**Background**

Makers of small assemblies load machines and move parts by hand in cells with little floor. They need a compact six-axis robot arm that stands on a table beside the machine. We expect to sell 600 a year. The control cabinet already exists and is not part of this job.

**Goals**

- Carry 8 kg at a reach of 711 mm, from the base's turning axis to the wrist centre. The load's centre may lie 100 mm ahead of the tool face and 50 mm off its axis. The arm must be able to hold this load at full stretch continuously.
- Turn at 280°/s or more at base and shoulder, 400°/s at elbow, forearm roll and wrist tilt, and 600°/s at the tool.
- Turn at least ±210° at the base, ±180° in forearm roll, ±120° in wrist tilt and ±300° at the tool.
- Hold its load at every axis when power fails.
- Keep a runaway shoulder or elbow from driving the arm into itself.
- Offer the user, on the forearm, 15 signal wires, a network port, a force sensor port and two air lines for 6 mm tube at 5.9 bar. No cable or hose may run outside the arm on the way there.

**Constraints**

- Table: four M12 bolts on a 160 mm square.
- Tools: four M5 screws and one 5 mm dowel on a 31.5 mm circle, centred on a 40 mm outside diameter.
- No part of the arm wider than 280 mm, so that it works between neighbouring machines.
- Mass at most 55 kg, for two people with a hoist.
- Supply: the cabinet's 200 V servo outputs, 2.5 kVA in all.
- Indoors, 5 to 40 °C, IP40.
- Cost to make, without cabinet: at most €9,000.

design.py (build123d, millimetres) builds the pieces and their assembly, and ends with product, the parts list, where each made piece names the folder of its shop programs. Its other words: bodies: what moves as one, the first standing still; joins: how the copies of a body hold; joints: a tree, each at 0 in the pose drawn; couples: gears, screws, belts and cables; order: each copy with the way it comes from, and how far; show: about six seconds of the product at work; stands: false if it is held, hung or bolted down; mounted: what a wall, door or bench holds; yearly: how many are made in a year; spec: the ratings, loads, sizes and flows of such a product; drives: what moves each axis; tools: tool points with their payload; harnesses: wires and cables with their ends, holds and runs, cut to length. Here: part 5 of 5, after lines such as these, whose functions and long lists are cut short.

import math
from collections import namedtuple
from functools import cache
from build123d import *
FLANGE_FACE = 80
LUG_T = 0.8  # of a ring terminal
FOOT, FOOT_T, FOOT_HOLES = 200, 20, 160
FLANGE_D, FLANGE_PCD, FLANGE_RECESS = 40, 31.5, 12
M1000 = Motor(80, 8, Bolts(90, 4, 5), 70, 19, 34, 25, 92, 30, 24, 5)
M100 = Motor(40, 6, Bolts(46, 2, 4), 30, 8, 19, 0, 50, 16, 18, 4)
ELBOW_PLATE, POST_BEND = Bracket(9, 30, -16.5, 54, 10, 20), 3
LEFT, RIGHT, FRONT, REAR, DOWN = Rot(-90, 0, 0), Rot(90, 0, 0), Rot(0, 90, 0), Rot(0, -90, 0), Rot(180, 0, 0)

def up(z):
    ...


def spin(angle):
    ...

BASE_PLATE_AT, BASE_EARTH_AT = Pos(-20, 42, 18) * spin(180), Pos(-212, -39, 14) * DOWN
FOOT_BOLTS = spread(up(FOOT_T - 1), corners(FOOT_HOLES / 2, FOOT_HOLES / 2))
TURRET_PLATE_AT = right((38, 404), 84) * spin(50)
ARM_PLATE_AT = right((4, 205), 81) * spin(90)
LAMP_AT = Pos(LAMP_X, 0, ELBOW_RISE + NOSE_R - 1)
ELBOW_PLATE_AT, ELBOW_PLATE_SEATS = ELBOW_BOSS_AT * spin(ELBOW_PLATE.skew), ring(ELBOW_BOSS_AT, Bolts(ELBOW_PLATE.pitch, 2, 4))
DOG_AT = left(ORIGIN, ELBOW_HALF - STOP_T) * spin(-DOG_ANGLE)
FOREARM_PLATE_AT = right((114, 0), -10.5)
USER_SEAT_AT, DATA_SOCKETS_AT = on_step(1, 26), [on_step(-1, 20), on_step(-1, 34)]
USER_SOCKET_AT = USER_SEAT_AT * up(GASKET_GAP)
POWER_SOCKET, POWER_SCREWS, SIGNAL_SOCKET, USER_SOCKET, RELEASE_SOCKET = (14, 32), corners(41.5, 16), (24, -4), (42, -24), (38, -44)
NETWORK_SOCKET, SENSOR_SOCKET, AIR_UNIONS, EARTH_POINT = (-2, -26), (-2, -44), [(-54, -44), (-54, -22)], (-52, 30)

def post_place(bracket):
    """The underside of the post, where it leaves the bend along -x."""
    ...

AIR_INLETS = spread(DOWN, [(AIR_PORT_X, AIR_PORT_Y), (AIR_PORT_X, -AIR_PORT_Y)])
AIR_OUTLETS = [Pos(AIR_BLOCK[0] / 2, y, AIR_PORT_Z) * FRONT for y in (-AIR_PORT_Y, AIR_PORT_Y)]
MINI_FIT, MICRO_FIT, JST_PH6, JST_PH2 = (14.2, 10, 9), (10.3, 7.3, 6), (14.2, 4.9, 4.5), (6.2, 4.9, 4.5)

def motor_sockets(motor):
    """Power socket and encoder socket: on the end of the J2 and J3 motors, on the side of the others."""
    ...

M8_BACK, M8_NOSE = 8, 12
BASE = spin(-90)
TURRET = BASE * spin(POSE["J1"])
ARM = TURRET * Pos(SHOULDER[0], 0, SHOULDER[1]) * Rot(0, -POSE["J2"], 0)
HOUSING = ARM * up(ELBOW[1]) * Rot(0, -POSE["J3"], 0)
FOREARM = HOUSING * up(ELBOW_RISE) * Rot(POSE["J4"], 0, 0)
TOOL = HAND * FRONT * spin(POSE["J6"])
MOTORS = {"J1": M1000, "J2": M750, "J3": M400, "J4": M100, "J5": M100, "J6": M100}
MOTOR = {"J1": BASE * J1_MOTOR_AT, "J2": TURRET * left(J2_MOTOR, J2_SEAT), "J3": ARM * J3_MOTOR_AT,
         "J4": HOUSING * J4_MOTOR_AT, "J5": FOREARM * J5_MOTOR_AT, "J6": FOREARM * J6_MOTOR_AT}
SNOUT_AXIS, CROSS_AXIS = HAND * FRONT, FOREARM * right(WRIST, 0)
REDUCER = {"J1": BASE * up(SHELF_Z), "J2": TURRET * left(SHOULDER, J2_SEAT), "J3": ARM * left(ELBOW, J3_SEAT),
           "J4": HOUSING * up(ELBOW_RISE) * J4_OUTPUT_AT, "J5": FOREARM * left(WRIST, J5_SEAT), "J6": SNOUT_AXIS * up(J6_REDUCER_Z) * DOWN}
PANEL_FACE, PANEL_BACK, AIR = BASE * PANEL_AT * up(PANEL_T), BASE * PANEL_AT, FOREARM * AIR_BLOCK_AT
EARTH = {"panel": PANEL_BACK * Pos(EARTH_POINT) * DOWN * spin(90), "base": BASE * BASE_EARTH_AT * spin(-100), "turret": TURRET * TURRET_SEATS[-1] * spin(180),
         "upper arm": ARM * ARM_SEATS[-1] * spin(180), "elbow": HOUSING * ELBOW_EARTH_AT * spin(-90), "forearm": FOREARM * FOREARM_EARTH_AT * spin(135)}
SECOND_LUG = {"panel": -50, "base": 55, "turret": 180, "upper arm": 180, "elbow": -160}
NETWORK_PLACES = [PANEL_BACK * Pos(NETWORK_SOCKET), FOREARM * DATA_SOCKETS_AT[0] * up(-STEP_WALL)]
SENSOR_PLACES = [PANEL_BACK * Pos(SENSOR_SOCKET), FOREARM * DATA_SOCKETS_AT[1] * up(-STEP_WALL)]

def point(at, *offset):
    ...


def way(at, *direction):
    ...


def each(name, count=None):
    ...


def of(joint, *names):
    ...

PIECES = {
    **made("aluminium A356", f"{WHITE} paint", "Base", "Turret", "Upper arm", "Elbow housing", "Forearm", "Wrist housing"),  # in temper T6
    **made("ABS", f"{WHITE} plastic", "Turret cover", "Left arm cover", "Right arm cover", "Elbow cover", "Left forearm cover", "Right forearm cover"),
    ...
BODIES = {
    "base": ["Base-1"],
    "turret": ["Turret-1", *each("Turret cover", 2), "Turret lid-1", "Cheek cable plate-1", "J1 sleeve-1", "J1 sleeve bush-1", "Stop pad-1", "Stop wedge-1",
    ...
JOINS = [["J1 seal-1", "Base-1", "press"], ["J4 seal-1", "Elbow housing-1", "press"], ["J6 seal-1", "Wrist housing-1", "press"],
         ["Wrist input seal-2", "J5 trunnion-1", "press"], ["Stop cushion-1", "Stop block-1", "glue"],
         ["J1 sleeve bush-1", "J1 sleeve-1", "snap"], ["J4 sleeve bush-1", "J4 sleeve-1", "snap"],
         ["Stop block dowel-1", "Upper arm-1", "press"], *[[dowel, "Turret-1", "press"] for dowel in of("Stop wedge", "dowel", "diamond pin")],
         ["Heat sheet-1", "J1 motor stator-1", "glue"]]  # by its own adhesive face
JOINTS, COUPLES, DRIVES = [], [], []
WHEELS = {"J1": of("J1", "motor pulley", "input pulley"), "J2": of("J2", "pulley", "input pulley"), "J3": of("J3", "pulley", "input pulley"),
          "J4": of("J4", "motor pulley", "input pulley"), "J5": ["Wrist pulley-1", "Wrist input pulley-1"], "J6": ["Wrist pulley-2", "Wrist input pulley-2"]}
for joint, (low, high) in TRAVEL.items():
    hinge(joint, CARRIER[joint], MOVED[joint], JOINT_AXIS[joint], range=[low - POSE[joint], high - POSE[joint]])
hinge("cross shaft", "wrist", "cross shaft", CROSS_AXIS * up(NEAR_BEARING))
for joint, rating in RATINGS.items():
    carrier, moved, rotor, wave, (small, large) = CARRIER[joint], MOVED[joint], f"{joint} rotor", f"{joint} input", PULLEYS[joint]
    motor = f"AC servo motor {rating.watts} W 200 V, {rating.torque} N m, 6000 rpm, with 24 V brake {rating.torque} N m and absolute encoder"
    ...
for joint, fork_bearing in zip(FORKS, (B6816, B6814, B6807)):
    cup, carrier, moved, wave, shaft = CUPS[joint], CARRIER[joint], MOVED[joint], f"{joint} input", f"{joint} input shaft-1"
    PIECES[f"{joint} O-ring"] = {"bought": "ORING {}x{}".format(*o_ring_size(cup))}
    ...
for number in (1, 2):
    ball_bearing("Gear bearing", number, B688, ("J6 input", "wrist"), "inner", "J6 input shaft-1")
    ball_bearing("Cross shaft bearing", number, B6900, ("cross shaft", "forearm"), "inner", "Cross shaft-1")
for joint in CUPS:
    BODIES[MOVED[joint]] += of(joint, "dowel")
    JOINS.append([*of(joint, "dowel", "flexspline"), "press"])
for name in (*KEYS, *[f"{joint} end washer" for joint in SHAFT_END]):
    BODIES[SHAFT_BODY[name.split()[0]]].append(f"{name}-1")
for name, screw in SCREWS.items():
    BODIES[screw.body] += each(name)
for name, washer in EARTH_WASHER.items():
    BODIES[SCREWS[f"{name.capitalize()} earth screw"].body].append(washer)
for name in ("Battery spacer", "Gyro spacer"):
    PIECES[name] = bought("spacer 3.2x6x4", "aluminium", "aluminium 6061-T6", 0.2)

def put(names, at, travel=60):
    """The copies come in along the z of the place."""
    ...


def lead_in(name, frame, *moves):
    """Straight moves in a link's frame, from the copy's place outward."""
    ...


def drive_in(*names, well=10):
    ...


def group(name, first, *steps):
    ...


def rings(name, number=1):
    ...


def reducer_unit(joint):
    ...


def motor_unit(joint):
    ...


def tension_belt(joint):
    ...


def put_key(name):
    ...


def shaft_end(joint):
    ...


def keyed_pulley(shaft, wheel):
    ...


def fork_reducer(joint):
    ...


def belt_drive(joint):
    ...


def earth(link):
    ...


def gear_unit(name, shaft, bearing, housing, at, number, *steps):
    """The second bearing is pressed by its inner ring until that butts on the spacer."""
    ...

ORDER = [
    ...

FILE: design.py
    group("forearm", "Forearm-1", put("Forearm cable plate-1", TURRET_RIGHT, 80), *drive_in("Forearm cable plate screw"),
          group("air block", "Air block-1", put(each("Air fitting", 2), AIR * DOWN), put(each("Air fitting", 4)[2:], AIR * FRONT)), put("@air block", AIR),
          *drive_in("Air block screw", "Forearm blanking screw"),
          put(each("Gyro spacer", 3), FOREARM * LEFT), put("Gyro board-1", FOREARM * LEFT), *drive_in("Gyro board screw"),
          group("J4 reducer", reducer_unit("J4"), put("J4 input pulley-1", REDUCER["J4"]), *drive_in("J4 input set screw"),
                put("J4 sleeve-1", FOREARM * FRONT, 90), *drive_in("J4 sleeve screw"), put("J4 sleeve bush-1", REDUCER["J4"], 15)),
          put("@J4 reducer", REDUCER["J4"]), *drive_in("J4 output screw")),
    group("elbow", "Elbow housing-1", put(rings("J3 fork bearing"), TURRET_RIGHT), put("J4 seal-1", FOREARM * FRONT), put("Lamp-1", HOUSING),
          lead_in("Lamp nut-1", HOUSING, (0, 0, -35), (-90, 0, 0)), put("Stop strip-1", HOUSING * LEFT), put("Stop dog-1", HOUSING * DOG_AT * FRONT),
          *drive_in("Stop strip screw", "Stop dog screw", "Stop dog long screw", "Elbow blanking screw", "Elbow drum screw")),
    put("@elbow", ARM, 200), *fork_reducer("J3"), put(each("Oil plug washer", 2), REDUCER["J3"], 15), *drive_in("J3 oil plug"),
    put("J3 trunnion-1", TURRET_RIGHT), *drive_in("J3 trunnion screw"), *belt_drive("J3"),
    put("@forearm", FOREARM * FRONT, 100), *drive_in("J4 reducer screw"), motor_unit("J4"), put("@J4 motor", REDUCER["J4"], 150), *tension_belt("J4"),
    put("Elbow cable plate-1", REDUCER["J4"], 80), *drive_in("Elbow cable plate screw"),
    group("wrist", "Wrist housing-1", *drive_in("Wrist blanking screw")),
    put("@wrist", SNOUT_AXIS, 130), *fork_reducer("J5"),
    gear_unit("J6", "J6 input shaft-1", "Gear bearing", "J6 cartridge-1", SNOUT_AXIS, 1, put_key("J6 cam key")),
    put("@J6 input", SNOUT_AXIS, 100), *drive_in("J6 cartridge screw"), put("J6 wave generator-1", SNOUT_AXIS), *shaft_end("J6"),
    gear_unit("Cross", "Cross shaft-1", "Cross shaft bearing", "J5 trunnion-1", CROSS_AXIS, 2, put("Seal sleeve-2", CROSS_AXIS), put("Wrist input seal-2", CROSS_AXIS),
              *keyed_pulley("Cross", WHEELS["J6"][1]), put(rings("J5 fork bearing"), CROSS_AXIS * DOWN)),
    # With the pulley held, the gears' backlash is read at the open J6 cam; either unit draws out again for other shims.
    put("@cross shaft", CROSS_AXIS), *drive_in("J5 trunnion screw", "Grease plug"),
    group("J6 output", of("J6", "circular spline", "flexspline"), put("J6 dowel-1", SNOUT_AXIS), put("Tool flange-1", SNOUT_AXIS), *drive_in("J6 output screw")),
    put("@J6 output", SNOUT_AXIS), *drive_in("J6 reducer screw"), put("J6 seal-1", SNOUT_AXIS),
    group("connector plate", "Connector plate-1", put(["Power socket-1", "Signal socket-1", "User socket-1", "Release socket-1", *each("Air union", 2)], PANEL_FACE),
          put(["Network socket-1", "Sensor socket-1", *each("Union nut", 2)], PANEL_BACK * DOWN), put(["Socket nut-1", "Socket nut-3"], PANEL_FACE),
          *drive_in("Power socket screw", "Panel jack post"), *earth("panel"),
          put("Shorting plug-1", PANEL_FACE), put(each("Shorting plug screw", 2), PANEL_FACE)),
    # The harness is drawn in and tied through the bottom and top openings, while the J1 motor is still out and its belt hangs on the input pulley.
    {"put": ["J1 belt-1"], "in_place": "threaded"}, put("@connector plate", PANEL_FACE), *earth("base"),
    motor_unit("J1"), lead_in("@J1 motor", BASE, (0, 0, 4), (-35, 0, 0), (0, 0, 260)), *tension_belt("J1")[1:], *drive_in("Connector plate screw"),
    put(each("Battery spacer", 2), BASE, 100), put("Battery board-1", BASE, 100), *drive_in("Battery board screw"),
    put("Bottom lid-1", DOWN), *drive_in("Bottom lid screw"),
    *earth("turret"), *earth("upper arm"), *earth("elbow"), *earth("forearm"), *belt_drive("J5"), *belt_drive("J6"),
    put("Forearm gasket-1", FOREARM * LEFT), put("Forearm gasket-2", CROSS_AXIS),
    group("left forearm cover", "Left forearm cover-1", put("Socket gasket-1", FOREARM * USER_SEAT_AT, 10), put("User socket-2", FOREARM * USER_SEAT_AT, 10),
          put("User plate-1", FOREARM * RIGHT, 30), *drive_in("User jack post")),
    group("right forearm cover", "Right forearm cover-1", put(["Network socket-2", "Sensor socket-2"], NETWORK_PLACES[1] * DOWN, 15),
          put(["Socket nut-2", "Socket nut-4"], NETWORK_PLACES[1], 15)),
    put("@left forearm cover", FOREARM * LEFT), put("@right forearm cover", CROSS_AXIS), *drive_in("Forearm cover screw"),
    put("Elbow cover-1", REDUCER["J4"]), *drive_in("Elbow cover screw"),
    put(["Turret cover-1", "Left arm cover-1"], TURRET * LEFT), put(["Turret cover-2", "Right arm cover-1"], TURRET_RIGHT),
    *drive_in("Turret cover screw", "Arm cover screw"),
    put("Top lid-1", BASE), *drive_in("Top lid screw"),
    *[lead_in(f"{name}-{k + 1}", BASE, (0, 0, 40), (0, at.position.Y, 0)) for name in ("Floor washer", "Floor bolt") for k, at in enumerate(FOOT_BOLTS)],
]


# ==== Harness. The drives, the stop circuit and the supplies are in the controller's cabinet.
# Rails: 200 V three-phase from six servo drives (5.7, 4.4, 2.8 and 3 x 0.9 A, three times that at peak), 24 V 2.1 A for the brakes,
#   both by the power socket; 5 V 0.7 A for encoders and gyro and 24 V 20 mA for the lamp by the signal socket; 3.6 V 0.3 mA from the battery board.
#   Drives and rails are fused in the cabinet. A diode keeps the cell from being charged, and 100 ohms hold a short to 36 mA.
# Motor and brake n: drive n and brake output n, power socket pins 6n-5 to 6n, plug mn.
#   Both leads of each brake loop through the release socket and its shorting plug, so a release box in the plug's place is parted from the cabinet.
# A bonding wire of 1.3 mm2 runs from the PE contact to the connector plate and on from link to link: 0.04 ohm to the forearm. Each motor has an earth lead too.
# Encoder n: serial input n, signal socket pins 4n-3 to 4n and battery board pins 2n-1 and 2n, plug en. Gyro: RS-485, signal pins 25 to 28. Lamp: pins 29 and 30.
# The controller's emergency stop cuts the drives and the brake rail. User signals, network, force sensor and two air lines run from the base to the forearm.
# All that lies beside the motor leads is screened, or insulated for 600 V.
def free_end(by, at, **more):
    return {"by": by, "at": point(at), "out": way(at), "row": way(at, 1, 0, 0), **more}


def end_on(copy, by, at, **more):
    return {"on": copy, **free_end(by, at, **more)}


def lug(name, at):
    return {"on": f"{name.capitalize()} earth screw-1", "by": "ring M4", "at": point(at), "out": way(at, 1, 0, 0), "row": way(at)}


def hold(frame, at, along, plate=None):
    return {**({"tie": plate} if plate else {}), "at": point(frame, *at), "along": way(frame, *along)}


def behind_panel(place, depth):
    return PANEL_FACE * Pos(*place, -depth) * DOWN


def contacts(copy, at, count, in_a_row, pitch):
    """The crimp contacts of a panel socket, row by row."""
    rows = math.ceil(count / in_a_row)
    places = [((k % in_a_row - (in_a_row - 1) / 2) * pitch[0], (k // in_a_row - (rows - 1) / 2) * pitch[1]) for k in range(count)]
    return end_on(copy, "lead", at, pins={str(k + 1): point(at, *place) for k, place in enumerate(places)})


def via(frame, *points):
    return [point(frame, *p) for p in points]


ENDS = {
    "power": contacts("Power socket-1", behind_panel(POWER_SOCKET, 6), 37, 7, (5.5, 4.5)),
    "signal": contacts("Signal socket-1", behind_panel(SIGNAL_SOCKET, 5), 37, 19, (2.77, 2.84)),
    "release": contacts("Release socket-1", behind_panel(RELEASE_SOCKET, 5), 25, 13, (2.77, 2.84)),
    **{f"{name.split()[-1]}_in": lug(name, at) for name, at in EARTH.items()},
    **{f"{name.split()[-1]}_on": lug(name, EARTH[name] * up(LUG_T) * spin(angle)) for name, angle in SECOND_LUG.items()},
    "battery": {"board": "Battery board-1", "ref": "J1"},
    "gyro": {"board": "Gyro board-1", "ref": "J1"},
    "lamp": end_on("Lamp-1", "JST PH 2", HOUSING * LAMP_AT * up(-10) * DOWN),
}
for k in (0, 1):
    ENDS[f"union{k + 1}"] = end_on(f"Air union-{k + 1}", "fitting", behind_panel(AIR_UNIONS[k], 16))
    ENDS[f"air{k + 1}"] = end_on(f"Air fitting-{k + 1}", "fitting", AIR * AIR_INLETS[k] * up(15))
BONDED = [name.split()[-1] for name in EARTH]
WIRES = [["PE", start, f"{name}_in.1", "AWG16 green-yellow flex PTFE 600 V"] for start, name in zip(["power.37", *[f"{name}_on.1" for name in BONDED]], BONDED)]
WIRES += [["LAMP", "signal.29", "lamp.1", "AWG28 orange flex PTFE 600 V", 0.02], ["LAMP_0V", "signal.30", "lamp.2", "AWG28 black flex PTFE 600 V", 0.02]]
CABLES = [{"kind": "PU hose 6x4", "d": 6, "from": f"union{k}", "to": f"air{k}"} for k in (1, 2)]
CORE_COLOURS = ("white", "brown", "green", "yellow", "grey", "pink", "blue", "red")
CORE_D, SHEATH = 0.78, 0.4  # AWG28 of 0.05 strands in PTFE; tape, spiral screen and FEP jacket


def screened_cable(start, end, cores, screen=(), paired=True):
    """A thin-walled torsion cable; screen is the net and the two contacts of its drain wire."""
    lay_up = 1.2 * CORE_D * (1.65 * math.sqrt(len(cores) / 2) if paired else math.sqrt(len(cores)))
    CABLES.append({"kind": f"{len(cores)}x0.08 screened {'twisted-pair ' * paired}robot cable, PTFE cores, FEP jacket", "d": round(lay_up + 2 * SHEATH, 1),
                   "from": start, "to": end, "cores": [*cores, *([[*screen, "grey", 0]] if screen else [])]})


def straight_cores(name, pins):
    return [[f"{name.upper()}{pin}", str(pin), str(pin), CORE_COLOURS[k], 0.1] for k, pin in enumerate(pins)]


# The network and sensor cables run unbroken from socket to socket, with their screens on both shells. A turn of slack lets the right cover come off.
for name, cores, places in (("network", 8, NETWORK_PLACES), ("sensor", 6, SENSOR_PLACES)):
    for k, at in enumerate(places, 1):
        ENDS[f"{name}{k}"] = end_on(f"{name.capitalize()} socket-{k}", "solder", at * up(-M8_BACK) * DOWN, pitch=0.7)
    screened_cable(f"{name}1", f"{name}2", straight_cores(name, range(1, cores + 1)), (f"{name.upper()}_SCREEN", "shell", "shell"))

# The user socket in the left cover has a tail that plugs into the harness in the forearm's window; two more contacts lead the screens on to its shell.
USER_PAIR, USER_PLUG, USER_WIRES = FOREARM * Pos(160, 45, 31) * spin(82) * FRONT, "DF11 2x9", []
ENDS["user1"] = end_on("User socket-1", "solder", behind_panel(USER_SOCKET, 5), pitch=0.8)
ENDS["user2"] = free_end(USER_PLUG, USER_PAIR * DOWN, body="forearm", mates="User socket tail.plug")
for pins, drain in ((range(1, 9), "16"), (range(9, 16), "17")):
    screened_cable("user1", "user2", cores := straight_cores("user", pins), ("USER_SCREEN", "shell", drain), paired=False)
    USER_WIRES += [[net, f"plug.{pin}", f"socket.{contact}", f"AWG28 {colour} PTFE 600 V", amps]
                   for net, pin, contact, colour, amps in (*cores, ("USER_SCREEN", drain, "shell", "black", 0))]
USER_TAIL = {"name": "User socket tail", "after": "User socket-2",
             "ends": {"socket": end_on("User socket-2", "solder", FOREARM * USER_SOCKET_AT * up(-5) * DOWN, pitch=0.8),
                      "plug": free_end(USER_PLUG, USER_PAIR, body="forearm", mates="Arm harness.user2")},
             "runs": [{"via": ["plug", 115, *via(FOREARM, (170, 56, 16), (156, 55, 2), (140, 56, 10), (144, 59, 27)), "socket"], "cover": "twisted"}], "wires": USER_WIRES}


def serial_cable(to, first_pin, nets):
    screened_cable("signal", to, [[net, str(first_pin + k), str(k + 1), colour, 0.1 if k < 2 else 0.02]
                                  for k, (net, colour) in enumerate(zip(("+5V", "GND", *nets), ("red", "black", "blue", "white")))])


serial_cable("gyro", 25, ("GYRO_A", "GYRO_B"))
for n, (joint, gauge, amps) in enumerate(zip(MOTORS, (16, 18, 20, 24, 24, 24), (5.7, 4.4, 2.8, 0.9, 0.9, 0.9)), 1):
    (power_at, mouth), (encoder_at, _) = motor_sockets(MOTORS[joint])
    ENDS[f"m{n}"] = end_on(f"{joint} brake-1" if MOTORS[joint] in (M100, M1000) else f"{joint} encoder-1",
                           "Mini-Fit 2x3" if mouth is MINI_FIT else "Micro-Fit 2x3", MOTOR[joint] * power_at, keyed="lead length and label")
    ENDS[f"e{n}"] = end_on(f"{joint} encoder-1", "JST PH 6", MOTOR[joint] * encoder_at, keyed="lead length and label")
    leads = [*[(f"{joint}_{phase}", colour, amps) for phase, colour in zip("UVW", ("red", "white", "black"))], ("PE", "green-yellow", 0)]
    WIRES += [[net, f"power.{6 * (n - 1) + pin}", f"m{n}.{pin}", f"AWG{gauge} {colour} flex PTFE 600 V", load] for pin, (net, colour, load) in enumerate(leads, 1)]
    for k, (net, wire) in enumerate(((f"{joint}_BRAKE", "AWG26 yellow flex PTFE 600 V"), (f"{joint}_BRAKE_0V", "AWG26 blue flex PTFE 600 V"))):
        WIRES += [[f"{net}_OUT", f"power.{6 * n - 1 + k}", f"release.{2 * n - 1 + k}", wire, 0.35], [net, f"release.{2 * n + 12 + k}", f"m{n}.{5 + k}", wire, 0.35]]
    WIRES += [["VBAT", f"battery.{2 * n - 1}", f"e{n}.5", "AWG28 orange flex PTFE 600 V", 0.001], ["GND", f"battery.{2 * n}", f"e{n}.6", "AWG28 brown flex PTFE 600 V", 0.001]]
    serial_cable(f"e{n}", 4 * n - 3, (f"{joint}_DATA_A", f"{joint}_DATA_B"))
HOLDS = {
    "wall": {"by": "tape", "on": "Base-1", **hold(BASE, (-195, -74.5, 66), (-1, 0, 1))},
    "sockets": hold(BASE, (-212, 20, 96), (0, 1, 0)),
    "trunk": hold(BASE, (-168, 60, 52), (1, 0, -0.4)),
    "floor": hold(BASE * BASE_PLATE_AT, (12, 0, 13), (-1, 0, 0), "Cheek cable plate-3"),
    "turret": hold(TURRET * TURRET_PLATE_AT, (12, 0, 13), (1, 0, 0), "Cheek cable plate-1"),
    "cheek": {"by": "tape", "on": "Turret-1", **hold(TURRET, (62, -84, 378), (-0.6, 0, -0.8))},
    "arm": hold(ARM * ARM_PLATE_AT, (-16, 0, 12.5), (1, 0, 0), "Cheek cable plate-2"),
    "elbow": hold(HOUSING * ELBOW_PLATE_AT * post_place(ELBOW_PLATE), (-46, 0, -9), (-1, 0, 0), "Elbow cable plate-1"),
    # This tie is looped on its plate at the bench, and drawn tight through the window.
    "forearm": {**hold(FOREARM * FOREARM_PLATE_AT, (15, 2, 11.5), (4, 1, 0), "Forearm cable plate-1"), "after": "Forearm cable plate-1"},
    "roof": {"by": "tape", "on": "Forearm-1", **hold(FOREARM, (206, 6, 45.5), (-0.3, 1, 0))},
}


def braided(*run):
    """Where it crosses a joint the bundle is greased, and lies loose in a braid."""
    return {"via": list(run), "cover": "grey braid"}


J1_COIL = via(BASE, (18, 44, 36), (48, 4, 46), (24, -40, 62), (-16, -38, 84), (-20, -10, 116), (-4, 0, 148))
RUNS = [
    ["power", 60, "sockets"], ["signal", 65, "sockets"], ["release", 120, *via(BASE, (-218, -40, 55)), "sockets"],
    ["panel_in", 60, "sockets"], ["panel_on", 60, "sockets"], ["base_in", 120, "sockets"], ["base_on", 125, "sockets"],
    ["turret_in", 80, "turret"], ["turret_on", 70, "turret"], ["arm_in", 70, "arm"], ["arm_on", 80, "arm"],
    ["elbow_in", 45, "elbow"], ["elbow_on", 65, "elbow"], ["forearm_in", 85, *via(FOREARM, (134, -25, -8)), "forearm"],
    ["battery", 150, *via(BASE, (-222, 30, 195), (-238, 25, 170), (-232, 40, 125)), "sockets"],
    ["m1", 60, "wall"], ["e1", 75, "wall"], ["wall", 120, *via(BASE, (-212, -45, 92)), "sockets"],
    ["sockets", 80, "trunk"], ["user1", 150, *via(BASE, (-212, -10, 66), (-205, 35, 62)), "trunk"], ["network1", 110, *via(BASE, (-214, 28, 56)), "trunk"],
    ["sensor1", 105, *via(BASE, (-214, 28, 46)), "trunk"],
    ["union1", 74, "trunk"], ["union2", 72, "trunk"], ["trunk", 142, *via(BASE, (-135, 45, 30)), "floor"],
    braided("floor", 672, *J1_COIL, *via(TURRET, (0, 0, 175), (0, 0, 256), (2, -35, 290), (10, -85, 312), (14, -98, 360)), "turret"),
    ["turret", 100, *via(TURRET, (64, -102, 426), (82, -96, 406)), "cheek"],
    ["cheek", 82, *via(TURRET, (44, -92, 354), (18, -88, 338)), "m2"], ["cheek", 82, *via(TURRET, (44, -90, 358), (18, -85, 355)), "e2"],
    braided("turret", 340, *via(ARM, (0, -74, 0), (2, -25, 35), (10, -45, 95), (14, -75, 140)), "arm"),
    ["arm", 150, *via(ARM, (-6, -98, 212), (-32, -98, 208), (-42, -94, 175), (-32, -82, 138)), "m3"],
    ["arm", 150, *via(ARM, (-8, -92, 217), (-36, -92, 214), (-44, -90, 180), (-24, -78, 152)), "e3"],
    braided("arm", 285, *via(ARM, (6, -95, 266)), *via(HOUSING, (13, -60, 13), (0, -22, 44), (-42, -10, 50)), "elbow"),
    ["elbow", 75, *via(HOUSING, (-66, -42, 2), (-42, -44, -8)), "m4"], ["elbow", 72, *via(HOUSING, (-72, -43, -4), (-58, -44, -14)), "e4"],
    ["elbow", 120, *via(HOUSING, (-58, -24, 56), (-40, -16, 76), (-12, -3, 72)), "lamp"],
    braided("elbow", 385, *via(HOUSING, (-84, -30, -16), (-90, 4, -32), (-84, 36, 0), (-58, 34, 40), (-14, 13, 45)), *via(FOREARM, (25, 0, 0), (95, 0, 0)), "forearm"),
    ["forearm", 51, "air1"], ["forearm", 52, "air2"],
    ["forearm", 115, *via(FOREARM, (156, 0, 18), (190, -10, 38)), "m5"], ["forearm", 122, *via(FOREARM, (156, -2, 18), (188, -22, 38)), "e5"],
    ["forearm", 85, *via(FOREARM, (146, 18, 18), (155, 22, 36)), "m6"], ["forearm", 148, *via(FOREARM, (162, 4, 16), (192, 16, 28), (182, 29, 41)), "e6"],
    ["forearm", 130, *via(FOREARM, (156, 5, 18), (178, 30, 32), (165, 52, 26)), "gyro"],
    ["forearm", 72, *via(FOREARM, (153, 14, 20)), "user2"],
    ["forearm", 115, *via(FOREARM, (158, -10, 18), (192, -16, 34)), "roof"],
    *[["roof", 146, *via(FOREARM, (188, 26, 42), (164, 8, 38), (159, -25, 33), (164, -48, z)), end] for end, z in (("network2", 27), ("sensor2", 34))],
]
# The harness is made on the bench with the sockets of the connector plate; its other plugs pass the sleeves one after another.
HARNESSES = [{"name": "Arm harness", "after": "@connector plate", "ends": ENDS, "holds": HOLDS, "runs": RUNS, "wires": WIRES, "cables": CABLES}, USER_TAIL]

product = {
    "name": "Compact six-axis industrial robot arm",
    "yearly": 600,
    "pieces": PIECES,
    "bodies": BODIES,
    "joins": JOINS,
    "joints": JOINTS,
    "couples": COUPLES,
    "drives": DRIVES,
    "tools": [{"on": "Tool flange-1", "at": point(TOOL, 0, 0, FLANGE_FACE), "payload_kg": 8}],
    "harnesses": HARNESSES,
    "order": ORDER,
    "show": [
        {"move": {"J1": 10, "J2": -85, "J3": 15, "J5": 5, "J6": -45}, "seconds": 1.3},
        {"move": {"J1": 50, "J2": -30, "J3": 45, "J4": 100, "J5": 80, "J6": 140}, "seconds": 1.4},
        {"move": {"J1": 130, "J2": -80, "J3": 10, "J4": 0, "J5": 5, "J6": 315}, "seconds": 1.5},
        {"move": {"J1": 100, "J2": -20, "J3": 60, "J4": -100, "J5": -60, "J6": 90}, "seconds": 1.2},
        {"move": {"J1": 0, "J2": 0, "J3": 0, "J4": 0, "J5": 0, "J6": 0}, "seconds": 1.3},
    ],
    "stands": False,
    "mounted": ["Base-1", *each("Floor bolt")],
    "spec": {
        "grams": 49000, "ip": 40, "celsius": [5, 40],
        "volts": 200, "watts": 2500,  # the controller's 2.5 kVA
        "mates": [["Tool flange-1", f"PCD {FLANGE_PCD}"], ["Base-1", f"holes {FOOT_HOLES}"]],
        "flows": [{"of": "air", "bar": 5.9, "in": point(AIR * inlet, 0, 0, 8), "out": point(AIR * outlet, 0, 0, 8), "bore": 2}
                  for inlet, outlet in zip(AIR_INLETS, AIR_OUTLETS)],
    },
}
